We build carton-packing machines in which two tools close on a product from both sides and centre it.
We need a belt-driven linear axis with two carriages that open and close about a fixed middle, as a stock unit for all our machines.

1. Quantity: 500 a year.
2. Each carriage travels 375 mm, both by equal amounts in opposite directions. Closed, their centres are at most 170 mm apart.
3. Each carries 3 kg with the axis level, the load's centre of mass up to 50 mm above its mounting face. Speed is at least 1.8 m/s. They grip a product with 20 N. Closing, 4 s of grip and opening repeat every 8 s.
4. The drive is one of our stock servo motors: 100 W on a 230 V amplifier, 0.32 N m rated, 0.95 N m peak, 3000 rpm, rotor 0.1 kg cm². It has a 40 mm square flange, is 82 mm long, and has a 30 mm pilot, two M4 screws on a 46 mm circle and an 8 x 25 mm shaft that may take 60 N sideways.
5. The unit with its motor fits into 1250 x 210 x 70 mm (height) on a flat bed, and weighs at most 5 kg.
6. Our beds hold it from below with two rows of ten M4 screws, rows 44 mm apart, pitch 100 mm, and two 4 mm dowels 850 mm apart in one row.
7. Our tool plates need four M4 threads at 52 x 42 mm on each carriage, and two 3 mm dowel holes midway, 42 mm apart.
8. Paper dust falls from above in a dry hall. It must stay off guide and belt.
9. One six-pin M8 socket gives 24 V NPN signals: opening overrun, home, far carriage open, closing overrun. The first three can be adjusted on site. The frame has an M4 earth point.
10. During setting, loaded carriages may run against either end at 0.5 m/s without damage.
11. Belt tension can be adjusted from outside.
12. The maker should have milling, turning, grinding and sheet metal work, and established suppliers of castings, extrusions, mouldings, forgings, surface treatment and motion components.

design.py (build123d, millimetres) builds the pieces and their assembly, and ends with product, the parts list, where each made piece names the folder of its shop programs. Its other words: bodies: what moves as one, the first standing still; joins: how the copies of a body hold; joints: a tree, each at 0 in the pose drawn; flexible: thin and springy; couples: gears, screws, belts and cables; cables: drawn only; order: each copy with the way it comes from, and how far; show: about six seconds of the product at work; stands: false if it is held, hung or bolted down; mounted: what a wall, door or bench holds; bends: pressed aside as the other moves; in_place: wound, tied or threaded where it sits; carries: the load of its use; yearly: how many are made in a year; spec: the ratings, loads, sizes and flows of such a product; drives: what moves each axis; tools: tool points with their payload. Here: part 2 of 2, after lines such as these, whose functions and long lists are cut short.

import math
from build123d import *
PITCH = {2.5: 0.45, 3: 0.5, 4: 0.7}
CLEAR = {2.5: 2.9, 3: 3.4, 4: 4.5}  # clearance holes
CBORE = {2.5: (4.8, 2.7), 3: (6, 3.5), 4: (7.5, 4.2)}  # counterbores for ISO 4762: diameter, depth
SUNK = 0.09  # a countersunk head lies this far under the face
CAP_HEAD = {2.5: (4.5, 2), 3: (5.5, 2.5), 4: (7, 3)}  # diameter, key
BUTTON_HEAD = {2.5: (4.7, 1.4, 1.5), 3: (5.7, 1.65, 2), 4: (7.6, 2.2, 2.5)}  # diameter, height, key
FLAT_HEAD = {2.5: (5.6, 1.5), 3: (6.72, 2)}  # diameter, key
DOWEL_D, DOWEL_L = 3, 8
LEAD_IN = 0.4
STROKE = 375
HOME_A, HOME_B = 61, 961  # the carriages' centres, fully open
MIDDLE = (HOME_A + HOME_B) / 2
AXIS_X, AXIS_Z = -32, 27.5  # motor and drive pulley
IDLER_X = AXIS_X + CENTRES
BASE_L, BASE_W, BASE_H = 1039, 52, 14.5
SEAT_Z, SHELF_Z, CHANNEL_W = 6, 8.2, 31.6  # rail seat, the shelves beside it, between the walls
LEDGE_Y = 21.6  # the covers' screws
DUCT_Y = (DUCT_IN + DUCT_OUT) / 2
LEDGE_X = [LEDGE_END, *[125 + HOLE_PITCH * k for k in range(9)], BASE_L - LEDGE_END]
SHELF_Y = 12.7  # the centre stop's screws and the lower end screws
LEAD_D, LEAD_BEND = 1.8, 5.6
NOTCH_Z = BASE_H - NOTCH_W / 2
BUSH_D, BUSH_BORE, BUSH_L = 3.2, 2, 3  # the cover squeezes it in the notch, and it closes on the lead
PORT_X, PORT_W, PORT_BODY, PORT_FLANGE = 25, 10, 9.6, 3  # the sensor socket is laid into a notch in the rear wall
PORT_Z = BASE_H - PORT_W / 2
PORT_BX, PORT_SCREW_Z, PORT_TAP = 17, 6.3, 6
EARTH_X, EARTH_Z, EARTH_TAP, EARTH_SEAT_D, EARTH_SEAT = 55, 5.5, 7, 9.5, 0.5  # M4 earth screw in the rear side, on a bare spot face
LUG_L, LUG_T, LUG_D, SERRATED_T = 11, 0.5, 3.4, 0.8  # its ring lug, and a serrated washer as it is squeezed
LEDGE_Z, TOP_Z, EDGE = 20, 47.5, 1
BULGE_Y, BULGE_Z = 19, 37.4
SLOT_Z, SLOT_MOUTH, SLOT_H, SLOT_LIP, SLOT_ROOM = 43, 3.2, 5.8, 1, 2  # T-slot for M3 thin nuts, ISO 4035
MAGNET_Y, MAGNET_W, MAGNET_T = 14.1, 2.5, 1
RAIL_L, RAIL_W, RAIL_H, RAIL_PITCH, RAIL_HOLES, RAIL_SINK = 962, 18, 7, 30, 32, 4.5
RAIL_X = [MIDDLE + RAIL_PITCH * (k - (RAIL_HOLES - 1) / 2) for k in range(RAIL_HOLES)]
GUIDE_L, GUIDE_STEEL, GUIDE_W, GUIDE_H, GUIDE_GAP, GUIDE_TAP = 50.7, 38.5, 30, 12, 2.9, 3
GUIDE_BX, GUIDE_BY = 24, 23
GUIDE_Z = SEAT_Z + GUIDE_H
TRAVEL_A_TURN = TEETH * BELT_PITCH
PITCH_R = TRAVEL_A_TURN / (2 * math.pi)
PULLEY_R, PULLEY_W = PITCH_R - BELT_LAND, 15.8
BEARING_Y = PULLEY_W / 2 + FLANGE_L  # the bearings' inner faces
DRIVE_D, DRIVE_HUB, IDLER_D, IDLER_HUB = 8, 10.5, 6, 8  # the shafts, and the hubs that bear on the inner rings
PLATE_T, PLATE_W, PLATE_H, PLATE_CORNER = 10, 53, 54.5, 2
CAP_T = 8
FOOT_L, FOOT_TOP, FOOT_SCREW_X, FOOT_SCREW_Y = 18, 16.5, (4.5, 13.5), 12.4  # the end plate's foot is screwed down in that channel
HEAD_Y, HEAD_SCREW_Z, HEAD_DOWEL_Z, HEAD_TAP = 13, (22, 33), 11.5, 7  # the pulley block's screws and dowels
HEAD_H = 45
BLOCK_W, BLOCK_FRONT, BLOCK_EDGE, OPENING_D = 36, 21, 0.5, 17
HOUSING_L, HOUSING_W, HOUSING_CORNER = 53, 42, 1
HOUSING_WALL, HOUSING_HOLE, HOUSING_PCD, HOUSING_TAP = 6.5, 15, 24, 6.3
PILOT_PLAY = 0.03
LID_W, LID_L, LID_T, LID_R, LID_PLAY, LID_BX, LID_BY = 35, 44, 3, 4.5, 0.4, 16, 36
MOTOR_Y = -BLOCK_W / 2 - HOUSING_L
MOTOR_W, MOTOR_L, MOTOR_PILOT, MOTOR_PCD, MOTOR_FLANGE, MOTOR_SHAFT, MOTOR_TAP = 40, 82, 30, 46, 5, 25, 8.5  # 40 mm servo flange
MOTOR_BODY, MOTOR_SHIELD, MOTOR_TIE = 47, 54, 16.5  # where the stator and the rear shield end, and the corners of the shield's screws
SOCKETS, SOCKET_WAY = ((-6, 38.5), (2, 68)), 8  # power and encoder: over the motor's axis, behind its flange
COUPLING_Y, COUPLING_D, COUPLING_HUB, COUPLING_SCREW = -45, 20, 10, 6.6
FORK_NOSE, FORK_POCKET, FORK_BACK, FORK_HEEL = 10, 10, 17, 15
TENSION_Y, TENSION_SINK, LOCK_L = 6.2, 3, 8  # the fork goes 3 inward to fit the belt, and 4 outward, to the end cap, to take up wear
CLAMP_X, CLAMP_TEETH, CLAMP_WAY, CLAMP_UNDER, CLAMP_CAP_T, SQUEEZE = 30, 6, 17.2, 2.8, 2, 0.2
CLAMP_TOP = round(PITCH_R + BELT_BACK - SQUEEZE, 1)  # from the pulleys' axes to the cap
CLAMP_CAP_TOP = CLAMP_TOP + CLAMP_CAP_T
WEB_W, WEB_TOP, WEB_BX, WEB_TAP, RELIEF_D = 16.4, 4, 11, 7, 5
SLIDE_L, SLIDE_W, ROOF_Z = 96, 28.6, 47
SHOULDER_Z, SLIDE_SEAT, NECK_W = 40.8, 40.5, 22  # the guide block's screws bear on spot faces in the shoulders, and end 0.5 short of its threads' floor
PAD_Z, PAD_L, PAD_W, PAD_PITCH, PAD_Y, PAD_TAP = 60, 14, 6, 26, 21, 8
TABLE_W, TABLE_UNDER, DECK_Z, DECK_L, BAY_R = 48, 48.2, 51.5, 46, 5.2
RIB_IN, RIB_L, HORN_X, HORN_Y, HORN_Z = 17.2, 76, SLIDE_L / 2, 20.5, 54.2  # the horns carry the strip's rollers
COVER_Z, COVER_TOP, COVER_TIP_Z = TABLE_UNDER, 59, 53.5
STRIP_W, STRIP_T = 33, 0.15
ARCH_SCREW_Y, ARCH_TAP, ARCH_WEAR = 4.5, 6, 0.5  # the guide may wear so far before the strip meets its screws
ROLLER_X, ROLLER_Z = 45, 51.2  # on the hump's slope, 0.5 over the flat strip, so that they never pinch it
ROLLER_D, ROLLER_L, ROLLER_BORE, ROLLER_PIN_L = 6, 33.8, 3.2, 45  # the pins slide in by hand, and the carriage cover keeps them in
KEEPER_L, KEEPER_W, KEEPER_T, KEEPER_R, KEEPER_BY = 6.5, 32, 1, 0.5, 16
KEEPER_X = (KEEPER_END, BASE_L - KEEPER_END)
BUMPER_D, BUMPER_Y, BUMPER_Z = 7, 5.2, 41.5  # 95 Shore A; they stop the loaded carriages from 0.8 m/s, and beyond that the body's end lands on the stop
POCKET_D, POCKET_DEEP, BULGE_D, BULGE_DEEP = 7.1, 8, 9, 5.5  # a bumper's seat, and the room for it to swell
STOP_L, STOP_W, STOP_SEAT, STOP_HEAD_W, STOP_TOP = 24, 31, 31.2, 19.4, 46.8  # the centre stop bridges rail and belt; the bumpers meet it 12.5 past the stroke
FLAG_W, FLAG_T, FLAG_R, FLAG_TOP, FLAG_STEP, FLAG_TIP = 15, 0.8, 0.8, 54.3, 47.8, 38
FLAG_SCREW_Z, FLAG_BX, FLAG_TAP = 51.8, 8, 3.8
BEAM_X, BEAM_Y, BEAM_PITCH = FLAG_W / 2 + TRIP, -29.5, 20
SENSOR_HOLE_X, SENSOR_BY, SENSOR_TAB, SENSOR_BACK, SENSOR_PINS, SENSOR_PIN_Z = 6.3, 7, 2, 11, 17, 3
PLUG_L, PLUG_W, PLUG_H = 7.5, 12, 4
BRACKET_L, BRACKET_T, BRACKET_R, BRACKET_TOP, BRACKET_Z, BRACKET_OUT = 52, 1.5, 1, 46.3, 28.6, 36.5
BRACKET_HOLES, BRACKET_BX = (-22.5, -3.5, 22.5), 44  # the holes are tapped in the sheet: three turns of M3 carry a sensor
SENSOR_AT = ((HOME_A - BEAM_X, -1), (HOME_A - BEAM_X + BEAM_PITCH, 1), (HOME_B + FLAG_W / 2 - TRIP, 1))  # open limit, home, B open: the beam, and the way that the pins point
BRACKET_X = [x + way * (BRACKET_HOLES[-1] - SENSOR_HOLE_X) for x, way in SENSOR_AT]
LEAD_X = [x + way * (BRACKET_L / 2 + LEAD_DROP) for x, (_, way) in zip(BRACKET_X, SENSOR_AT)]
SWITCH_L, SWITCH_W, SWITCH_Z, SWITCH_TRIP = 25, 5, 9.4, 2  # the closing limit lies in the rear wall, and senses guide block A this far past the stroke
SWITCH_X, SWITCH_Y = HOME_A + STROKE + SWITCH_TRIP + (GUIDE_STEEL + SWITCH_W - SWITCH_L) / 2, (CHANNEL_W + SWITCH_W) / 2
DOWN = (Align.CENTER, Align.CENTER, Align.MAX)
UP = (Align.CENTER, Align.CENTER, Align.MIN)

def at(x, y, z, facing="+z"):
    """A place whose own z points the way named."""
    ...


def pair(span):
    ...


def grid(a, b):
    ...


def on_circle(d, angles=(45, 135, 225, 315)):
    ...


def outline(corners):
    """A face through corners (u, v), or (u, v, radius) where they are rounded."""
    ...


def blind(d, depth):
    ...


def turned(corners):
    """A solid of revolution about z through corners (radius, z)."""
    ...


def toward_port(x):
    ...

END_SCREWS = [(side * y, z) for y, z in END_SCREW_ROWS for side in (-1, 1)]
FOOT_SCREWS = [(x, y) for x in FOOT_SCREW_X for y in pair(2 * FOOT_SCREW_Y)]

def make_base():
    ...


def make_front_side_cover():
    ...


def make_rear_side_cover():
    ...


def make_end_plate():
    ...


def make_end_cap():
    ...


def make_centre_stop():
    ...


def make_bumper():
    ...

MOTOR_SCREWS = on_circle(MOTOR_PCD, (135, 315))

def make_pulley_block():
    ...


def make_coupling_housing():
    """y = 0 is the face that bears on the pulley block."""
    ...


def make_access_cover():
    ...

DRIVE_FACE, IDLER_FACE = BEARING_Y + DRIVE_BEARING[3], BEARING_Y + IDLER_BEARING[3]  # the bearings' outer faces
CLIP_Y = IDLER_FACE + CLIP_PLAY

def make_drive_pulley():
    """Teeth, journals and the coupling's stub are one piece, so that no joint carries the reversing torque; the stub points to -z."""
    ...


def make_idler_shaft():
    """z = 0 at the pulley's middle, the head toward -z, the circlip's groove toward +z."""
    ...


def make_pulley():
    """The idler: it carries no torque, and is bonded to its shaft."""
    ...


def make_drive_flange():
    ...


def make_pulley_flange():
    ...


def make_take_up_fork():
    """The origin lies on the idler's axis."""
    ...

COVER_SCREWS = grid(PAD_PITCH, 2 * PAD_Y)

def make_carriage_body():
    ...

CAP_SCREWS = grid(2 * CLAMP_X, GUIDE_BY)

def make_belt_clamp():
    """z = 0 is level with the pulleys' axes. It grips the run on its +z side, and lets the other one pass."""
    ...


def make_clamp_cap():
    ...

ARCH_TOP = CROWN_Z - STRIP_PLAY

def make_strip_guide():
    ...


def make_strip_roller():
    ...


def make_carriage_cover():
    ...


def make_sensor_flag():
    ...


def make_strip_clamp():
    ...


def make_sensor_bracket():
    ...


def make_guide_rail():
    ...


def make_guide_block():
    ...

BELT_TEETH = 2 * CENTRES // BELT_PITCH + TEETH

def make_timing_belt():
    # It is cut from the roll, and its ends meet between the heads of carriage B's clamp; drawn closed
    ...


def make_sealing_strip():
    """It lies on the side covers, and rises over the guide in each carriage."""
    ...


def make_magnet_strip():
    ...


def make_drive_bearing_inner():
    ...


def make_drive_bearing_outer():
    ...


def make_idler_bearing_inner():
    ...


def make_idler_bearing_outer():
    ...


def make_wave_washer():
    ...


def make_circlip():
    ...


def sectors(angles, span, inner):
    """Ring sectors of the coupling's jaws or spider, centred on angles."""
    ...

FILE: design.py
def make_coupling_hub():
    """z = 0 is the coupling's middle; the jaws lie about it, the slit collar above."""
    half = COUPLING_HUB / 2
    with BuildPart() as hub:
        with Locations((0, 0, half)):
            Cylinder(COUPLING_D / 2, COUPLING_HUB, align=UP)
        extrude(Plane.XY.offset(half) * sectors((45, 225), 44, 6), COUPLING_HUB - 1, dir=(0, 0, -1))
        Hole(DRIVE_D / 2)
        with Locations((COUPLING_D / 4, 0, half)):
            Box(COUPLING_D / 2, 1, COUPLING_HUB, align=UP, mode=Mode.SUBTRACT)
        with Locations(at(COUPLING_SCREW, COUPLING_D / 2, COUPLING_HUB, "+y")):
            blind(CBORE[2.5][0], COUPLING_D / 2 - 2.5)
            blind(CLEAR[2.5], COUPLING_D / 2)
            blind(2.5, COUPLING_D)
    return hub.part


def make_coupling_spider():
    with BuildPart() as spider:
        with BuildSketch():
            add(sectors((0, 90, 180, 270), 46, 5))
            Circle(5.8)
            Circle(DRIVE_D / 2 + 0.3, mode=Mode.SUBTRACT)
        extrude(amount=COUPLING_HUB / 2, both=True)
    return spider.part


def make_motor():
    """z = 0 is the flange's face, the shaft points to -z; the sockets are on the -x side."""
    w = MOTOR_W / 2
    relief = [(-12.3, w), (-12.3, 12.3, 3.9), (-w, 12.3)]
    stator = [(w, w), *relief, (-w, -w), *[(-u, -v, *r) for u, v, *r in relief]]
    flange = [(w, w), (-w + 2.5, w), (-w, w - 2.5), (-w, -w), (w - 2.5, -w), (w, -w + 2.5)]
    cap = [(w, 1), (19.4, 6.5), (13.5, 8, 2), (12.5, w - 1), (-8.5, w - 1), (-8.5, 13.5, 2.5), (-16, 12.3), (-w, 12.3), (-w, -10), (-13, -14.5), (-8, -13.5, 1), (-6, 1 - w),
           (7, 1 - w), (7, -13, 2.5), (19.4, -12.3), (w, -5)]
    with BuildPart() as motor:
        extrude(outline(flange), MOTOR_FLANGE)
        extrude(Plane.XY.offset(MOTOR_FLANGE) * outline(stator), MOTOR_BODY - MOTOR_FLANGE, dir=(0, 0, 1))
        extrude(Plane.XY.offset(MOTOR_BODY + 0.6) * outline(stator), MOTOR_SHIELD - MOTOR_BODY - 0.6, dir=(0, 0, 1))
        chamfer(motor.faces().sort_by(Axis.Z)[-1].edges(), 0.8)
        with Locations((0, 0, MOTOR_BODY)):
            Cylinder(w - 0.5, 2)
        extrude(Plane.XY.offset(MOTOR_SHIELD) * outline(cap), MOTOR_L - MOTOR_SHIELD, dir=(0, 0, 1))
        with Locations(*[(0, v, MOTOR_BODY + 0.6) for v in pair(MOTOR_W - 1)]):  # the ribs along the rear shield and the encoder's cap
            Box(5, 2, MOTOR_L - MOTOR_BODY - 0.6, align=UP)
        with Locations((16.5, 14.5, 60.5), (-14.5, -15, 60)):  # lugs
            Box(9, 10, 3.5, align=UP)
        with Locations(*[(u, v, MOTOR_SHIELD) for u, v in ((-10.2, 15.6), (9.6, -15.6), (16.4, 11.5), (-10.4, -16.4))]):  # the cap's screws in their bosses
            Cylinder(2.4, MOTOR_L - MOTOR_SHIELD - 1.5, align=UP)
            with Locations((0, 0, MOTOR_L - MOTOR_SHIELD - 1.5)):
                blind(2.2, 1.5)
        with Locations(*[(u, u, MOTOR_SHIELD) for u in pair(2 * MOTOR_TIE)]):  # the heads of the shield's screws
            Cylinder(2.25, 2.5, align=UP)
            with Locations((0, 0, 2.5)):
                blind(2.2, 1.5)
        with Locations(*[at(-w, v, z, "-x") for v, z in SOCKETS]):  # ways for the leads of winding and encoder
            blind(6, SOCKET_WAY)
        Cylinder((MOTOR_PILOT - PILOT_PLAY) / 2, 2.5, align=DOWN)
        with Locations(*[(u, v, MOTOR_FLANGE) for u, v in MOTOR_SCREWS]):
            blind(CLEAR[4], MOTOR_FLANGE)
        with Locations((0, 0, MOTOR_SHIELD)):
            blind(DRIVE_D + 0.1, MOTOR_L)
    return motor.part


def make_power_socket():
    """z = 0 is its seat on the motor."""
    with BuildPart() as socket:
        Box(17, 27.5, 3.5, align=UP)
        with Locations((1.3, 1.5, 0)):
            Box(7.5, 16, 10, align=UP)
    return socket.part


def make_encoder_socket():
    with BuildPart() as socket:
        with Locations((1.5, 0, 0)):
            Box(25, 20.6, 1, align=UP)
        with BuildSketch(Plane.XY.offset(1)):
            Rectangle(17, 19)
        extrude(amount=4.5, taper=14)
    return socket.part


def make_motor_shaft():
    return turned([(0, -MOTOR_SHAFT), (DRIVE_D / 2 - LEAD_IN, -MOTOR_SHAFT), (DRIVE_D / 2, LEAD_IN - MOTOR_SHAFT), (DRIVE_D / 2, MOTOR_SHIELD - 0.1), (0, MOTOR_SHIELD - 0.1)])


def sensor_pins(mode):
    with Locations(((SENSOR_BACK + SENSOR_PINS) / 2, 0, SENSOR_PIN_Z)):
        with GridLocations(0, 2.54, 1, 4):
            Box(SENSOR_PINS - SENSOR_BACK, 1, 0.6, mode=mode)


def make_slot_sensor():
    """The beam crosses the slot at x = 0; the tab is on the -x side, the four pins on the +x side."""
    width, slot, fork, high, body = 13.6, 5, 6.4, 15.5, 6
    with BuildPart() as sensor:
        Box(fork, width, high, align=UP)
        with Locations((0, 0, body)):
            Box(fork, slot, high, align=UP, mode=Mode.SUBTRACT)
        chamfer(sensor.edges().group_by(Axis.Z)[-1].filter_by(Axis.X), 0.5)
        with Locations((SENSOR_BACK / 2, 0, 0)):
            Box(SENSOR_BACK, width, body, align=UP)
        with Locations((-SENSOR_HOLE_X, 0, 0)):
            Box(6.8, width, SENSOR_TAB, align=UP)
        with Locations(*[(-SENSOR_HOLE_X, y, SENSOR_TAB) for y in pair(SENSOR_BY)]):
            blind(CLEAR[3], SENSOR_TAB)
        with Locations((6.5, 0, body)):  # indicator
            blind(3, 0.4)
        sensor_pins(Mode.ADD)
    return sensor.part


def make_sensor_plug():
    """The origin is its sensor's; the rib keys it, as it goes on only with the rib away from the bracket."""
    with BuildPart() as plug:
        with Locations((SENSOR_BACK + PLUG_L / 2, 0, SENSOR_PIN_Z)):
            Box(PLUG_L, PLUG_W, PLUG_H)
            Box(PLUG_L, PLUG_H / 2, SENSOR_PIN_Z + 0.5, align=UP)
        sensor_pins(Mode.SUBTRACT)
    return plug.part


def make_closing_limit():
    """Its sensing face is on the -y side, at the +x end; the lead leaves the other end."""
    with BuildPart() as switch:
        Box(SWITCH_L, SWITCH_W, SWITCH_W, align=UP)
        with Locations(at((SWITCH_L - SWITCH_W) / 2, -SWITCH_W / 2, SWITCH_W / 2, "-y")):
            blind(SWITCH_W - 1, 0.1)
    return switch.part


def make_lead_bush():
    with BuildPart() as bush:
        Cylinder(BUSH_D / 2, BUSH_L, align=DOWN)
        Hole(BUSH_BORE / 2)
    return bush.part


def make_earth_washer():
    with BuildPart() as washer:
        with BuildSketch():
            Circle(4)
            with PolarLocations(4, 14):
                Rectangle(2, 0.4, mode=Mode.SUBTRACT)
            Circle(2.15, mode=Mode.SUBTRACT)
        extrude(amount=SERRATED_T)
    return washer.part


def make_earth_lug():
    """z = 0 is its seat; the barrel points along x."""
    with BuildPart() as lug:
        with BuildSketch():
            Circle(3.7)
            Rectangle(LUG_L, LUG_D / 2, align=(Align.MIN, Align.CENTER))
            Circle(2.15, mode=Mode.SUBTRACT)
        extrude(amount=LUG_T)
        with Locations(at(LUG_L, 0, LUG_D / 2 + 0.1, "+x")):
            Cylinder(LUG_D / 2, 5, align=DOWN)
    return lug.part


def make_sensor_socket():
    """M8 flange socket with six contacts, moulded onto the four leads; z = 0 is its flange's seat, and +y points down."""
    room, drop = 7, PORT_Z - PORT_SCREW_Z
    with BuildPart() as socket:
        Box(PORT_BODY, PORT_BODY, PORT_BODY, align=DOWN)
        with BuildSketch():
            with Locations((0, EDGE)):
                RectangleRounded(PORT_BX + 7, PORT_BODY + 2 * EDGE, EDGE)
            with Locations(*[(u, drop) for u in pair(PORT_BX)]):
                Circle(CLEAR[2.5] / 2, mode=Mode.SUBTRACT)
        extrude(amount=PORT_FLANGE)
        with Locations((0, 0, PORT_FLANGE)):
            blind(8, room)
        with Locations((0, 0, PORT_FLANGE - room)):
            Cylinder(2.7, room - 0.5, align=UP)
        with Locations(*[(x, y, PORT_FLANGE) for x, y in [(0, 0), *on_circle(3.4, (30, 90, 150, 225, 315))]]):
            blind(0.7, room)
    return socket.part


# ======== Standard parts


def shank(size, length):
    tip = 0.12 * size
    return [(0, -length), (size / 2 - tip, -length), (size / 2, tip - length)]


def screw(corners, key, depth):
    with BuildPart() as part:
        revolve(Plane.XZ * outline(corners), Axis.Z)
        with BuildSketch(Plane.XY.offset(corners[-1][1])):
            RegularPolygon(key / 2, 6, major_radius=False)
        extrude(amount=-depth, mode=Mode.SUBTRACT)
    return part.part


def make_cap_screw(size, length):
    r, key = CAP_HEAD[size][0] / 2, CAP_HEAD[size][1]
    return screw([*shank(size, length), (size / 2, 0), (r, 0), (r, 0.9 * size), (r - 0.1 * size, size), (0, size)], key, 0.55 * size)


def make_button_screw(size, length):
    d, high, key = BUTTON_HEAD[size]
    return screw([*shank(size, length), (size / 2, 0), (d / 2, 0), (d / 2, 0.15 * high), (0.45 * d, 0.45 * high), (0.35 * d, 0.78 * high), (0.22 * d, high), (0, high)], key, 0.65 * high)


def make_flat_screw(size, length):
    d, key = FLAT_HEAD[size]
    return screw([*shank(size, length), (size / 2, (size - d) / 2), (d / 2, 0), (0, 0)], key, 0.43 * size)


def make_set_screw(size, length):
    return screw([*shank(size, length), (size / 2, 0), (0, 0)], size / 2, 0.9 * size)


def make_dowel(length):
    with BuildPart() as pin:
        Cylinder(DOWEL_D / 2, length, align=UP)
        chamfer(pin.edges().filter_by(GeomType.CIRCLE), 0.3)
    return pin.part


def make_slot_nut():
    with BuildPart() as nut:
        with BuildSketch():
            RegularPolygon(2.75, 6, major_radius=False)
            Circle(1.5, mode=Mode.SUBTRACT)
        extrude(amount=1.5)
    return nut.part


if __name__ == "__main__":
    carriage_body, belt_clamp, clamp_cap, strip_guide, roller = make_carriage_body(), make_belt_clamp(), make_clamp_cap(), make_strip_guide(), make_strip_roller()
    carriage_cover, flag, guide_block, strip_clamp, bracket = make_carriage_cover(), make_sensor_flag(), make_guide_block(), make_strip_clamp(), make_sensor_bracket()
    drive_flange, flange, hub, bumper = make_drive_flange(), make_pulley_flange(), make_coupling_hub(), make_bumper()
    drive_inner, drive_outer, idler_inner, idler_outer = make_drive_bearing_inner(), make_drive_bearing_outer(), make_idler_bearing_inner(), make_idler_bearing_outer()
    magnet, sensor, nut, dowel, roller_pin = make_magnet_strip(), make_slot_sensor(), make_slot_nut(), make_dowel(DOWEL_L), make_dowel(ROLLER_PIN_L)
    plug, bush, earth_washer = make_sensor_plug(), make_lead_bush(), make_earth_washer()
    m25x8, m3x8, m3x12, m3x14, m3x25, m3x30, m4x12, m4x16 = (make_cap_screw(*size) for size in ((2.5, 8), (3, 8), (3, 12), (3, 14), (3, 25), (3, 30), (4, 12), (4, 16)))
    button_m25x4, button_m25x6, button_m25x8, button_m3x4, button_m3x8, button_m3x12 = (make_button_screw(*size) for size in ((2.5, 4), (2.5, 6), (2.5, 8), (3, 4), (3, 8), (3, 12)))
    flat_m25x6, flat_m3x8 = make_flat_screw(2.5, 6), make_flat_screw(3, 8)

    homes = (HOME_A, HOME_B)
    faces = ((1, "+y"), (-1, "-y"))
    motor = at(AXIS_X, MOTOR_Y, AXIS_Z, "-y")
    hubs = [at(AXIS_X, COUPLING_Y, AXIS_Z, "+y") * Rot(0, 0, 180), at(AXIS_X, COUPLING_Y, AXIS_Z, "-y")]
    clamps = [at(HOME_A, 0, AXIS_Z), at(HOME_B, 0, AXIS_Z) * Rot(0, 180, 0)]
    sensors = [Location((x, BEAM_Y, BRACKET_Z), (0, 0, 0 if way > 0 else 180)) for x, way in SENSOR_AT]
    earth = at(EARTH_X, BASE_W / 2 - EARTH_SEAT, EARTH_Z, "+y")
    lid_y = MOTOR_Y + HOUSING_L / 2
    assembly = Compound(children=[
        Location() * make_base(),  # Base-1
        Location() * make_front_side_cover(),  # Front side cover-1
        Location() * make_rear_side_cover(),  # Rear side cover-1
        *[at(x, y, LEDGE_Z - CBORE[2.5][1]) * m25x8 for y in pair(2 * LEDGE_Y) for x in LEDGE_X],  # Side cover screw
        *[at(BASE_L / 2, y, TOP_Z) * magnet for y in pair(2 * MAGNET_Y)],  # Magnet strip
        at(MIDDLE, 0, SEAT_Z) * make_guide_rail(),  # Guide rail-1
        *[at(x, 0, SEAT_Z + RAIL_H - RAIL_SINK) * m3x8 for x in RAIL_X],  # Rail screw
        at(MIDDLE, 0, 0) * make_centre_stop(),  # Centre stop-1
        *[at(MIDDLE, y, STOP_SEAT) * m3x30 for y in pair(2 * SHELF_Y)],  # Stop screw
        Location() * make_end_plate(),  # End plate-1
        *[at(x, y, FOOT_TOP) * m4x16 for x, y in FOOT_SCREWS],  # Plate screw
        at(BASE_L, 0, 0) * make_end_cap(),  # End cap-1
        *[at(BASE_L + CAP_T - CBORE[3][1], y, z, "+x") * m3x12 for y, z in END_SCREWS],  # End screw
        at(AXIS_X, 0, AXIS_Z) * make_pulley_block(),  # Pulley block-1
        *[at(-PLATE_T - DOWEL_L / 2, y, HEAD_DOWEL_Z, "+x") * dowel for y in pair(2 * HEAD_Y)],  # Block dowel
        *[at(-CBORE[3][1], y, z, "+x") * m3x12 for y in pair(2 * HEAD_Y) for z in HEAD_SCREW_Z],  # Block screw
        at(AXIS_X, -BLOCK_W / 2, AXIS_Z) * make_coupling_housing(),  # Coupling housing-1
        *[at(AXIS_X + x, -BLOCK_W / 2 - HOUSING_WALL, AXIS_Z + z, "-y") * m3x12 for x, z in on_circle(HOUSING_PCD)],  # Housing screw
        at(AXIS_X, lid_y, AXIS_Z + HEAD_H / 2 - LID_T) * make_access_cover(),  # Access cover-1
        *[at(AXIS_X + x, lid_y + y, AXIS_Z + HEAD_H / 2 - SUNK) * flat_m3x8 for x, y in grid(LID_BX, LID_BY)],  # Access cover screw
        motor * make_motor(),  # Servo motor-1
        motor * make_motor_shaft(),  # Servo motor shaft-1
        motor * at(-MOTOR_W / 2, *SOCKETS[0], "-x") * make_power_socket(),  # Motor power socket-1
        motor * at(-MOTOR_W / 2, *SOCKETS[1], "-x") * make_encoder_socket(),  # Encoder socket-1
        *[motor * at(u, v, MOTOR_FLANGE) * m4x12 for u, v in MOTOR_SCREWS],  # Motor screw
        *[earth * at(0, 0, z) * earth_washer for z in (0, SERRATED_T + LUG_T)],  # Earth washer
        earth * at(0, 0, SERRATED_T) * make_earth_lug(),  # Earth lug-1
        earth * at(0, 0, 2 * SERRATED_T + LUG_T) * make_button_screw(4, 8),  # Earth screw-1
        *[place * hub for place in hubs],  # Coupling hub
        hubs[0] * make_coupling_spider(),  # Coupling spider-1
        *[place * at(COUPLING_SCREW, 2.5, COUPLING_HUB, "+y") * m25x8 for place in hubs],  # Coupling screw, thread lock
        at(AXIS_X, 0, AXIS_Z, "+y") * make_drive_pulley(),  # Drive pulley-1
        *[at(AXIS_X, -side * PULLEY_W / 2, AXIS_Z, way) * drive_flange for side, way in faces],  # Drive flange
        at(IDLER_X, 0, AXIS_Z, "+y") * make_idler_shaft(),  # Idler shaft-1
        at(IDLER_X, 0, AXIS_Z, "+y") * make_pulley(),  # Pulley-1
        *[at(IDLER_X, -side * PULLEY_W / 2, AXIS_Z, way) * flange for side, way in faces],  # Pulley flange
        *[at(AXIS_X, side * BEARING_Y, AXIS_Z, way) * drive_inner for side, way in faces],  # Drive bearing inner ring
        *[at(AXIS_X, side * BEARING_Y, AXIS_Z, way) * drive_outer for side, way in faces],  # Drive bearing outer ring
        *[at(IDLER_X, side * BEARING_Y, AXIS_Z, way) * idler_inner for side, way in faces],  # Idler bearing inner ring
        *[at(IDLER_X, side * BEARING_Y, AXIS_Z, way) * idler_outer for side, way in faces],  # Idler bearing outer ring
        at(IDLER_X, CLIP_Y, AXIS_Z, "+y") * make_circlip(),  # Circlip-1
        at(AXIS_X, -DRIVE_FACE, AXIS_Z, "-y") * make_wave_washer(),  # Wave washer-1
        at(IDLER_X, 0, AXIS_Z) * make_take_up_fork(),  # Take-up fork-1
        *[at(BASE_L + CAP_T - TENSION_SINK, y, AXIS_Z, "+x") * m3x14 for y in pair(2 * TENSION_Y)],  # Tension screw
        at(IDLER_X + FORK_BACK + LOCK_L, 0, AXIS_Z, "+x") * make_set_screw(4, LOCK_L),  # Lock screw-1
        at(AXIS_X, 0, AXIS_Z) * make_timing_belt(),  # Timing belt-1
        Location() * make_sealing_strip(),  # Sealing strip-1
        *[at(home, 0, SEAT_Z) * guide_block for home in homes],  # Guide block
        *[at(home, 0, 0) * carriage_body for home in homes],  # Carriage body
        *[at(home + x, y, SLIDE_SEAT) * m3x25 for home in homes for x, y in grid(GUIDE_BX, GUIDE_BY)],  # Carriage screw, thread lock
        *[at(home + x, y, BUMPER_Z, "+x" if x > 0 else "-x") * bumper for home in homes for x, y in grid(SLIDE_L - 2 * POCKET_DEEP, 2 * BUMPER_Y)],  # Bumper
        *[place * belt_clamp for place in clamps],  # Belt clamp
        *[place * at(x, 0, CLAMP_TOP) * clamp_cap for place in clamps for x in pair(2 * CLAMP_X)],  # Clamp cap
        *[place * at(x, y, CLAMP_CAP_TOP) * button_m3x8 for place in clamps for x, y in CAP_SCREWS],  # Clamp cap screw, thread lock
        *[at(home + x, -SLIDE_W / 2, AXIS_Z, "-y") * button_m3x12 for home in homes for x in pair(WEB_BX)],  # Clamp screw, thread lock
        *[at(home, 0, 0) * strip_guide for home in homes],  # Strip guide
        *[at(home, y, ARCH_TOP - ARCH_WEAR - SUNK) * flat_m3x8 for home in homes for y in pair(2 * ARCH_SCREW_Y)],  # Strip guide screw, thread lock
        *[at(home + x, 0, ROLLER_Z, "+y") * roller for home in homes for x in pair(2 * ROLLER_X)],  # Strip roller
        *[at(home + x, -ROLLER_PIN_L / 2, ROLLER_Z, "+y") * roller_pin for home in homes for x in pair(2 * ROLLER_X)],  # Roller pin
        *[at(home, 0, 0) * carriage_cover for home in homes],  # Carriage cover
        *[at(home + x, y, COVER_TOP - SUNK) * flat_m25x6 for home in homes for x, y in COVER_SCREWS],  # Carriage cover screw, nylon patch
        *[at(home, 0, 0) * flag for home in homes],  # Sensor flag
        *[at(home + x, -TABLE_W / 2 - FLAG_T, FLAG_SCREW_Z, "-y") * button_m25x4 for home in homes for x in pair(FLAG_BX)],  # Flag screw, thread lock
        *[at(x, 0, TOP_Z + STRIP_T) * strip_clamp for x in KEEPER_X],  # Strip clamp
        *[at(x, y, TOP_Z + STRIP_T + KEEPER_T) * button_m25x6 for x in KEEPER_X for y in pair(KEEPER_BY)],  # Strip clamp screw
        *[at(x, 0, 0) * bracket for x in BRACKET_X],  # Sensor bracket
        *[at(x + u, -BULGE_Y - BRACKET_T, SLOT_Z, "-y") * button_m3x4 for x in BRACKET_X for u in pair(BRACKET_BX)],  # Bracket screw
        *[at(x + u, SLOT_LIP - BULGE_Y, SLOT_Z, "+y") * nut for x in BRACKET_X for u in pair(BRACKET_BX)],  # Slot nut
        *[place * sensor for place in sensors],  # Slot sensor
        *[place * at(-SENSOR_HOLE_X, y, SENSOR_TAB) * button_m3x4 for place in sensors for y in pair(SENSOR_BY)],  # Sensor screw
        *[place * plug for place in sensors],  # Sensor plug
        *[at(x, -BASE_W / 2, NOTCH_Z, "-y") * bush for x in LEAD_X],  # Lead bush
        at(SWITCH_X, SWITCH_Y, SWITCH_Z) * make_closing_limit(),  # Closing limit-1
        at(PORT_X, BASE_W / 2, PORT_Z, "+y") * make_sensor_socket(),  # Sensor socket-1
        *[at(PORT_X + u, BASE_W / 2 + PORT_FLANGE, PORT_SCREW_Z, "+y") * button_m25x8 for u in pair(PORT_BX)],  # Socket screw
    ])


def copies(name, *numbers):
    return [f"{name}-{n}" for n in numbers]


def first(name, count):
    return copies(name, *range(1, count + 1))


def made(folder, material="aluminium 6061-T6", finish="#eeeeea anodised aluminium"):
    return {"folder": folder, "material": material, "finish": finish}


def thread(male, d, pitch, start, end):
    return {"male": male, "d": d, "pitch": pitch, "from": start, "to": end}


def put(names, way, travel=60, **more):
    return {"put": [names] if isinstance(names, str) else names, "from": way, "travel": travel, **more}


ON_RAIL = {"Guide block": 1, "Carriage body": 1, "Carriage screw, thread lock": 4, "Bumper": 4,
           "Belt clamp": 1, "Clamp cap": 2, "Clamp cap screw, thread lock": 4, "Clamp screw, thread lock": 2}
ON_CARRIAGE = {**ON_RAIL, "Strip guide": 1, "Strip guide screw, thread lock": 2, "Strip roller": 2, "Roller pin": 2,
               "Carriage cover": 1, "Carriage cover screw, nylon patch": 4, "Sensor flag": 1, "Flag screw, thread lock": 2}


def carriage(k, pieces=ON_CARRIAGE):
    return [f"{name}-{k * count + n + 1}" for name, count in pieces.items() for n in range(count)]


# The fitter runs the carriages inward to reach the screws that they stand over
RUN_IN = {name: [x, 0, 0] for k, x in enumerate((150, -150)) for name in carriage(k, ON_RAIL)}
UNDER_CARRIAGE = [f"Side cover screw-{n + 1}" for n, x in enumerate(2 * LEDGE_X) if min(abs(x - HOME_A), abs(x - HOME_B)) < HORN_X]


def lead(n):
    """From a sensor's plug along its bracket, in through its notch, along the front duct and across the floor to the socket; the leads lie one over another."""
    (sensor_x, way), x, toward, bend = SENSOR_AT[n], LEAD_X[n], toward_port(LEAD_X[n]), LEAD_BEND
    outside, high, low = -BASE_W / 2 - bend, BRACKET_Z + SENSOR_PIN_Z, NOTCH_Z - n * (LEAD_D + 0.1)
    points = [([sensor_x + way * (SENSOR_BACK + PLUG_L), BEAM_Y, high], [way, 0, 0]), ([x - way * bend, outside, high], [way, 0, 0]),
              ([x, outside, high - bend], BACK_Z), ([x, outside, NOTCH_Z + bend], BACK_Z), ([x, -BASE_W / 2, NOTCH_Z], Y), ([x, -DUCT_Y - bend, NOTCH_Z], Y),
              ([x + toward * bend, -DUCT_Y, NOTCH_Z], [toward, 0, 0]), ([x + (2 + 3 * n) * toward * bend, -DUCT_Y, low], [toward, 0, 0]),
              ([PORT_X - toward * bend, -DUCT_Y, low], [toward, 0, 0]), ([PORT_X, bend - DUCT_Y, low], Y), ([PORT_X, BASE_W / 2 - PORT_BODY, low], Y)]
    return {"d": LEAD_D, "finish": "light grey rubber", "through": [["frame", *p] for p in points]}

def limit_lead():
    """From the closing limit along the rear duct to the socket."""
    ends = (SWITCH_X - SWITCH_L / 2, PORT_X + PORT_BODY / 2)
    return {"d": LEAD_D, "finish": "light grey rubber", "through": [["frame", [x, DUCT_Y, SWITCH_Z + SWITCH_W / 2], BACK_X] for x in ends]}


def motor_lead(socket, beside, d, colour):
    """Inside the motor, from its winding, its frame or its encoder to a socket."""
    height, behind = socket
    points = [[AXIS_X - MOTOR_W / 2 + x, MOTOR_Y - behind, AXIS_Z + height + beside] for x in (SOCKET_WAY, 0)]
    return {"d": d, "finish": f"{colour} rubber", "through": [["frame", p, [-1, 0, 0]] for p in points]}


X, Y, Z, BACK_X, BACK_Y, BACK_Z = [1, 0, 0], [0, 1, 0], [0, 0, 1], [-1, 0, 0], [0, -1, 0], [0, 0, -1]
MOTOR_NM, MOTOR_PEAK_NM, MOTOR_RPM = 0.32, 0.95, 3000
RATED_N, PEAK_N = round(1000 * MOTOR_NM / PITCH_R), round(1000 * MOTOR_PEAK_NM / PITCH_R)
PAYLOAD_KG = 3  # on each carriage
# The loaded carriages are 3 kg cm2 at the pulley: the motor is the frame's high-inertia type, which brings the ratio to 29 to 1
MOTOR = {"bought": "AC servo motor 40 mm flange, 100 W, 200 V, 0.32 N m, 3000 rpm, high-inertia rotor 0.1 kg cm2, with 17-bit absolute encoder, power and encoder sockets",
         "material": "aluminium"}
GUIDE = {"bought": "profile rail and carriage miniature 9 wide (MGW9H), rail 18 x 7, 962 long, 3.43 kN", "material": "bearing steel", "finish": "ground steel"}
COUPLING = {"bought": "jaw coupling 20 x 30 with clamping hubs, bores 8 and 8, 5 N m"}
IDLER_RINGS = {"bought": "flanged ball bearing F686ZZ 6 x 13 x 5", "material": "bearing steel", "finish": "ground steel"}
CLAMP_SHIFT = (CLAMP_TOP - CLAMP_UNDER) / 2  # so far out of mesh, a clamp slides in between the runs
UNDER_BOSS = 16.3  # so far above their seats, the end plate's screws come in from the side, between its foot and its boss

product = {
    "name": "Belt-driven linear axis with two opposed carriages",
    "yearly": 500,
    "pieces": {
        "Base": made("base", "aluminium 6063-T6"),
        "Front side cover": made("front_side_cover", "aluminium 6063-T6"),
        "Rear side cover": made("rear_side_cover", "aluminium 6063-T6"),
        "End plate": made("end_plate"),
        "End cap": made("end_cap"),
        "Centre stop": made("centre_stop"),
        "Bumper": made("bumper", "TPU", "black rubber"),
        "Pulley block": made("pulley_block"),
        "Coupling housing": made("coupling_housing"),
        "Access cover": made("access_cover", "aluminium 5052-H32"),
        "Drive pulley": made("drive_pulley", "aluminium 7075-T6", "hard anodised aluminium"),
        "Drive flange": made("drive_flange", "stainless steel 303", "stainless steel"),
        "Idler shaft": made("idler_shaft", "stainless steel 303", "stainless steel"),
        "Pulley": made("pulley", "aluminium 7075-T6", "hard anodised aluminium"),
        "Pulley flange": made("pulley_flange", "stainless steel 303", "stainless steel"),
        "Take-up fork": made("take_up_fork"),
        "Carriage body": made("carriage_body", "aluminium 6063-T6"),
        "Belt clamp": made("belt_clamp"),
        "Clamp cap": made("clamp_cap", "stainless steel 304", "stainless steel"),
        "Strip guide": made("strip_guide", "acetal (POM)", "white plastic"),
        "Strip roller": made("strip_roller", "acetal (POM)", "white plastic"),
        "Carriage cover": made("carriage_cover", "ABS", "#ecece6 plastic"),
        "Sensor flag": made("sensor_flag", "stainless steel 304", "#f4f4f2 stainless steel"),
        "Strip clamp": made("strip_clamp", "stainless steel 304", "#f4f4f2 stainless steel"),
        "Sensor bracket": made("sensor_bracket", "steel DC01", "#eeeeee zinc steel"),
        "Servo motor": {**MOTOR, "finish": "#ecece2 paint", "grams": 470},
        "Motor power socket": {**MOTOR, "material": "PBT", "finish": "#ecece2 plastic", "grams": 4},
        "Encoder socket": {**MOTOR, "material": "PBT", "finish": "#ecece2 plastic", "grams": 3},
        "Servo motor shaft": {**MOTOR, "material": "steel", "finish": "ground steel", "grams": 30},
        "Coupling hub": {**COUPLING, "material": "aluminium", "finish": "aluminium", "grams": 8,
                         "threads": [thread(False, 2.5, PITCH[2.5], [COUPLING_SCREW, -0.5, COUPLING_HUB], [COUPLING_SCREW, -7, COUPLING_HUB])]},
        "Coupling spider": {**COUPLING, "material": "TPU", "finish": "red plastic", "grams": 2},
        "Coupling screw, thread lock": {"bought": "ISO4762 M2.5x8"},
        "Guide rail": {**GUIDE, "grams": 875},
        "Guide block": {**GUIDE, "grams": 57, "threads": [thread(False, 3, PITCH[3], [x, y, GUIDE_H], [x, y, GUIDE_H - GUIDE_TAP]) for x, y in grid(GUIDE_BX, GUIDE_BY)]},
        # Glass-fibre cords, as steel ones would tire on so small a pulley. It is cut two teeth short and stretched to 160 N a run, when the upper run rings
        # at 38 Hz between the open carriage A and the idler. At the motor's peak the short run from the drive pulley to A loses 138 N at most, so it stays taut.
        # It is drawn at its stretched length, with two teeth more
        "Timing belt": {"bought": f"timing belt HTD 3M, round-tooth 3 mm pitch, 15 wide, neoprene with glass-fibre cords, {BELT_TEETH - 2} teeth off the roll",
                        "material": "rubber", "finish": "black rubber", "grams": 71, "flexible": True},
        "Sealing strip": {"bought": "magnetic stainless cover band 33 x 0.15 for linear axes, hard rolled, cut and punched to order",
                          "material": "stainless steel 430", "finish": "#f4f4f2 stainless steel", "grams": 40, "flexible": True},
        "Magnet strip": {"bought": "flexible ferrite magnet strip 2.5 x 1, off the roll", "material": "ferrite", "finish": "dark grey plastic", "grams": 9},
        "Slot sensor": {"bought": "slot photo sensor, 5 mm slot, 5 to 24 V, 35 mA, NPN, four pins", "material": "PBT", "finish": "#deded6 plastic", "grams": 3},
        "Closing limit": {"bought": "inductive proximity switch 5 x 5 x 25, flush, 1.5 mm, 10 to 30 V, 10 mA, NPN, normally closed", "material": "brass", "finish": "nickel", "grams": 4},
        "Sensor plug": {"bought": "keyed cable plug for slot photo sensors, 4 ways, 2.54 pitch, 30 V, 1 A", "material": "PBT", "finish": "#deded6 plastic", "grams": 0.6},
        "Lead bush": {"bought": f"rubber cable sleeve grommet {BUSH_D} x {BUSH_BORE} x {BUSH_L}", "material": "rubber NBR", "finish": "light grey rubber", "grams": 0.02},
        "Earth lug": {"bought": "crimp ring terminal M4, 1.5 mm2, DIN 46234", "material": "copper", "finish": "tin", "grams": 0.5},
        "Earth washer": {"bought": "serrated lock washer DIN 6798 A 4.3", "material": "stainless spring steel 301", "finish": "stainless steel", "grams": 0.15},
        "Sensor socket": {"bought": "circular connector M8 A, 6 pins, flange socket with four moulded-on leads, 30 V, 1.5 A", "material": "PA6-GF30", "finish": "black plastic", "grams": 5},
        "Drive bearing inner ring": {"bought": "BEARING 698"},
        "Drive bearing outer ring": {"bought": "BEARING 698"},
        "Idler bearing inner ring": {**IDLER_RINGS, "grams": 1},
        "Idler bearing outer ring": {**IDLER_RINGS, "grams": 2},
        "Wave washer": {"bought": "wave spring washer for a 19 mm bearing, 18.6 x 15.3 x 0.25, 25 N", "material": "spring steel", "finish": "bright steel", "grams": 0.172, "flexible": True},
        "Circlip": {"bought": "shaft circlip DIN 471 6 x 0.7, groove 5.7 x 0.8", "material": "spring steel", "finish": "blackened spring steel", "grams": 0.143, "flexible": True},
        # Class 12.9, as these two hold the stops
        "Plate screw": {"bought": "ISO4762 M4x16", "finish": "blackened steel"},
        "End screw": {"bought": "ISO4762 M3x12", "finish": "blackened steel"},
        **{name: {"bought": size, "finish": "stainless steel"} for size, names in {
            "ISO4762 M2.5x8": ["Side cover screw"],
            "ISO4762 M3x8": ["Rail screw"],
            "ISO4762 M3x12": ["Block screw", "Housing screw"],
            "ISO4762 M3x14": ["Tension screw"],
            "ISO4762 M3x25": ["Carriage screw, thread lock"],
            "ISO4762 M3x30": ["Stop screw"],
            "ISO4762 M4x12": ["Motor screw"],
            "ISO7380 M2.5x4": ["Flag screw, thread lock"],
            "ISO7380 M2.5x6": ["Strip clamp screw"],
            "ISO7380 M2.5x8": ["Socket screw"],
            "ISO7380 M3x4": ["Bracket screw", "Sensor screw"],
            "ISO7380 M3x8": ["Clamp cap screw, thread lock"],
            "ISO7380 M3x12": ["Clamp screw, thread lock"],
            "ISO7380 M4x8": ["Earth screw"],
            "ISO10642 M2.5x6": ["Carriage cover screw, nylon patch"],
            "ISO10642 M3x8": ["Access cover screw", "Strip guide screw, thread lock"],
            "ISO4026 M4x8": ["Lock screw"],
            "ISO4035 M3": ["Slot nut"],
            "ISO2338 3x8": ["Block dowel"],
            "ISO2338 3x45": ["Roller pin"],
        }.items() for name in names},
    },
    "bodies": {
        "frame": ["Base-1"],
        "carriage A": carriage(0),
        "carriage B": carriage(1),
        "drive shaft": ["Drive pulley-1", *first("Drive flange", 2), *first("Drive bearing inner ring", 2),
                        *first("Coupling hub", 2), "Coupling spider-1", *first("Coupling screw, thread lock", 2), "Servo motor shaft-1"],
        "idler": ["Idler shaft-1", "Pulley-1", "Circlip-1", *first("Pulley flange", 2), *first("Idler bearing inner ring", 2)],
    },
    "joins": [
        ["Magnet strip-1", "Front side cover-1", "glue"], ["Magnet strip-2", "Rear side cover-1", "glue"],
        # Polyurethane glue keeps the bumpers in; the pockets' floors take the blow
        *[[f"Bumper-{n + 1}", f"Carriage body-{n // 4 + 1}", "glue"] for n in range(8)],
        ["Closing limit-1", "Base-1", "glue"],  # silicone, which lets it be changed
        *[[plug, sensor, "press"] for plug, sensor in zip(first("Sensor plug", 3), first("Slot sensor", 3))],
        *[[pin, "End plate-1", "press"] for pin in first("Block dowel", 2)],
        *[[ring, "Drive pulley-1", "press"] for ring in first("Drive bearing inner ring", 2)],
        # The idler's inner rings have no join: they are a light k5 fit on the journal, and are shut in by head, flanges and circlip
        ["Pulley-1", "Idler shaft-1", "glue"],  # retaining compound
        ["Circlip-1", "Idler shaft-1", "snap"],
        ["Coupling hub-1", "Drive pulley-1", "clamp"], ["Coupling hub-2", "Servo motor shaft-1", "clamp"],
    ],
    "joints": [
        {"name": "carriage A", "type": "slide", "on": "frame", "moves": "carriage A", "at": [HOME_A, 0, GUIDE_Z], "axis": X, "range": [0, STROKE]},
        {"name": "carriage B", "type": "slide", "on": "frame", "moves": "carriage B", "at": [HOME_B, 0, GUIDE_Z], "axis": BACK_X, "range": [0, STROKE]},
        {"name": "drive shaft", "type": "hinge", "on": "frame", "moves": "drive shaft", "at": [AXIS_X, 0, AXIS_Z], "axis": Y},
        {"name": "idler", "type": "hinge", "on": "frame", "moves": "idler", "at": [IDLER_X, 0, AXIS_Z], "axis": Y},
    ],
    "couples": [
        {"follows": "drive shaft", "drive": "carriage A", "ratio": 360 / TRAVEL_A_TURN, "between": ["Drive pulley-1", "Belt clamp-1"], "belt": "Timing belt-1"},
        {"follows": "carriage B", "drive": "drive shaft", "ratio": TRAVEL_A_TURN / 360, "between": ["Belt clamp-2", "Drive pulley-1"], "belt": "Timing belt-1"},
        {"follows": "idler", "drive": "drive shaft", "between": ["Pulley-1", "Drive pulley-1"], "belt": "Timing belt-1"},
    ],
    "bends": [["Sealing strip-1", other] for other in [*first("Strip guide", 2), *first("Strip roller", 4)]],
    # The motor turns the drive shaft; its torque is given as the belt's pull, which both carriages share
    "drives": [{"joint": "carriage A", "by": ["Servo motor-1", "Servo motor shaft-1"], "rated": RATED_N, "peak": PEAK_N, "speed": MOTOR_RPM * TRAVEL_A_TURN / 60, "brake": False}],
    "tools": [{"on": f"Carriage body-{n}", "at": [home, PAD_Y, PAD_Z], "payload_kg": PAYLOAD_KG} for n, home in ((1, HOME_A), (2, HOME_B))],
    # Supplies, all from the machine's cabinet:
    #   200 to 240 V AC, 1 A, behind a breaker: the servo amplifier, 100 W, with a dynamic brake and a 50 W braking resistor for the loaded carriages' 15 J.
    #     It gives the motor 1.1 A rated and 3.3 A peak through its power socket (U, V, W, earth).
    #   5 V DC, 0.15 A, from the amplifier: the encoder, through the motor's encoder socket, which also carries its serial line.
    #   24 V DC, fused at 0.5 A: the three slot sensors, 35 mA each, and the closing limit, 10 mA, through the sensor socket
    #     (24 V, 0 V, open limit, home, B open, closing limit; 1.5 A each).
    # The outputs are NPN and conduct until they trip, so a broken lead stops the axis. The open limit and the closing limit go to the amplifier's two
    # overtravel inputs; "B open" proves that the far carriage has followed. They end a slow overrun, in jogging or homing at 0.1 m/s.
    # At speed, the amplifier's position limits brake the axis within the stroke: the encoder is absolute, so they hold from switching on, and each
    # pass of the home sensor, 19 before the open end, is checked against it.
    # The stop button is of category 1: the amplifier brakes at peak torque, in 0.1 s and 103 mm from full speed with the rated load, and then a timed safety
    # relay opens its safe-torque-off input. If the mains fail, the dynamic brake shorts the winding. The axis lies level and has no holding brake; the machine
    # guards the pinch points between a carriage and the end plate, and between the two loads.
    # The motor's frame is earthed through its power socket. As anodised joints don't conduct, the machine's earth wire goes to the base's own lug, on bare metal.
    # Each of the four has one three-core lead (24 V, 0 V, output). Socket, leads, bushes, plugs and closing limit come as one tested harness,
    # which is laid in from above, so nothing is soldered or threaded on the axis.
    # The motor's own leads end at its sockets
    "cables": [*[lead(n) for n in range(3)], limit_lead(),
               motor_lead(SOCKETS[0], 1, 3.2, "black"), motor_lead(SOCKETS[0], -1.8, 1.6, "green and yellow"), motor_lead(SOCKETS[1], 0, 3.2, "grey")],
    "order": [
        {"put": ["Base-1"]},
        put("Guide rail-1", Z),
        put(first("Rail screw", RAIL_HOLES), Z),
        put(["Guide block-1"], BACK_X, 100),
        put(["Guide block-2"], X, 120),
        put("Sensor socket-1", Z),
        put(first("Socket screw", 2), Y),
        put(["Closing limit-1", *first("Lead bush", 3)], Z),
        {"group": "drive shaft", "steps": [
            {"put": ["Drive pulley-1"]}, put("Drive flange-1", BACK_Y), put("Drive flange-2", Y),
            put(["Drive bearing inner ring-1", "Drive bearing outer ring-1"], Y), put(["Drive bearing inner ring-2", "Drive bearing outer ring-2"], BACK_Y)]},
        {"group": "drive head", "steps": [
            {"put": ["Pulley block-1"]}, put("@drive shaft", BACK_Y), put("Wave washer-1", BACK_Y), put("Coupling housing-1", BACK_Y), put(first("Housing screw", 4), BACK_Y)]},
        {"group": "idler shaft", "steps": [{"put": ["Idler shaft-1"]}, put(["Idler bearing inner ring-2", "Idler bearing outer ring-2"], Y)]},
        {"group": "idler", "steps": [
            {"put": ["Take-up fork-1"]}, put("Pulley-1", Z), put(first("Pulley flange", 2), Z), put("@idler shaft", BACK_Y),
            put(["Idler bearing inner ring-1", "Idler bearing outer ring-1"], Y), put("Circlip-1", Y)]},
        # The belt drive is built in a bench fixture that stands the clamps at their places, with every mesh in view: turning the stub draws the belt round
        # the drive pulley, and from the middle of clamp B round that pulley to the middle of clamp A there are 368 teeth. For a new belt it is lifted out whole.
        {"group": "belt drive", "steps": [
            {"put": ["End plate-1"]}, put(first("Block dowel", 2), BACK_X), put("@drive head", BACK_X), put(first("Block screw", 4), X), put("@idler", Z),
            {"put": ["Timing belt-1"], "in_place": "threaded"},
            {"put": ["Belt clamp-2"], "path": [[0, 0, CLAMP_SHIFT], [0, -40, 0]]}, put(copies("Clamp cap", 3, 4), BACK_Z), put(copies("Clamp cap screw, thread lock", 5, 6, 7, 8), BACK_Z),
            {"put": ["Belt clamp-1"], "path": [[0, 0, -CLAMP_SHIFT], [0, -40, 0]]}, put(first("Clamp cap", 2), Z), put(first("Clamp cap screw, thread lock", 4), Z)]},
        put("@belt drive", Z),
        *[{"put": [f"Plate screw-{n + 1}"], "path": [[0, 0, UNDER_BOSS], [0, math.copysign(20, y), 0], [0, 0, 40]]} for n, (_, y) in enumerate(FOOT_SCREWS)],
        put("End cap-1", X),
        put(first("End screw", 4), X),
        put(first("Tension screw", 2), X),
        put("Lock screw-1", X),
        {"group": "body A", "steps": [{"put": ["Carriage body-1"]}, put(first("Bumper", 2), BACK_X), put(copies("Bumper", 3, 4), X)]},
        {"group": "body B", "steps": [{"put": ["Carriage body-2"]}, put(copies("Bumper", 5, 6), BACK_X), put(copies("Bumper", 7, 8), X)]},
        put("@body A", Z),
        put("@body B", Z),
        put(first("Carriage screw, thread lock", 8), Z),  # each body is pushed to the front, until its lip lies against the guide block
        put(first("Clamp screw, thread lock", 4), BACK_Y),
        put("Centre stop-1", Z),
        put(first("Stop screw", 2), Z),
        {"group": "front cover", "steps": [{"put": ["Front side cover-1"]}, put("Magnet strip-1", Z), put(first("Slot nut", 4), BACK_X, 130), put(copies("Slot nut", 5, 6), X, 100)]},
        {"group": "rear cover", "steps": [{"put": ["Rear side cover-1"]}, put("Magnet strip-2", Z)]},
        put("@front cover", BACK_Y),
        put("@rear cover", Y),
        put([name for name in first("Side cover screw", 2 * len(LEDGE_X)) if name not in UNDER_CARRIAGE], Z),
        put(UNDER_CARRIAGE, Z, aside=RUN_IN),
        put(first("Sensor bracket", 3), BACK_Y),
        put(first("Bracket screw", 6), BACK_Y),
        put(first("Slot sensor", 3), Z, aside=RUN_IN),
        put(first("Sensor screw", 6), Z, aside=RUN_IN),
        put("Sensor plug-1", BACK_X, 12),
        put(copies("Sensor plug", 2, 3), X, 12),
        put(first("Strip guide", 2), Z),
        put(first("Strip guide screw, thread lock", 4), Z),
        put("Sealing strip-1", Z),  # a new one slides in lengthwise under the rollers
        put(first("Strip roller", 4), Z),
        put(first("Roller pin", 4), Y),
        put(first("Strip clamp", 2), Z),
        put(first("Strip clamp screw", 4), Z),
        put(first("Sensor flag", 2), Z),
        put(first("Flag screw, thread lock", 4), BACK_Y),
        put(first("Carriage cover", 2), Z),
        put(first("Carriage cover screw, nylon patch", 8), Z),
        put([*first("Coupling hub", 2), "Coupling spider-1"], BACK_Y),
        put(["Servo motor-1", "Servo motor shaft-1", "Motor power socket-1", "Encoder socket-1"], BACK_Y),
        put(first("Motor screw", 2), BACK_Y, 110),
        put(first("Coupling screw, thread lock", 2), Z),
        put("Access cover-1", Z),
        put(first("Access cover screw", 4), Z),
        put("Earth washer-1", Y),
        put("Earth lug-1", Y),
        put("Earth washer-2", Y),
        put("Earth screw-1", Y),
    ],
    "show": [{"move": {"carriage A": STROKE}, "seconds": 1.8}, {"move": {"carriage A": 0.4 * STROKE}, "seconds": 1.2},
             {"move": {"carriage A": 0.85 * STROKE}, "seconds": 1.2}, {"move": {"carriage A": 0}, "seconds": 1.8}],
    "carries": [{"on": [f"Carriage body-{n}"], "newtons": 10 * PAYLOAD_KG} for n in (1, 2)],
    "stands": False,
    "mounted": ["Base-1"],
    "spec": {"size": [1100, 180, 60], "grams": 4500, "volts": 230, "watts": 100,
             "mates": [["Coupling housing-1", f"PCD {MOTOR_PCD}"], ["Carriage body-1", "M4"], ["Carriage body-2", "M4"], ["Base-1", "M4"]],
             "work": [{"drive": "carriage A", "by": "motor", "out": "carriage B", "travel": STROKE, "newtons": 20, "rated": RATED_N}]},
}
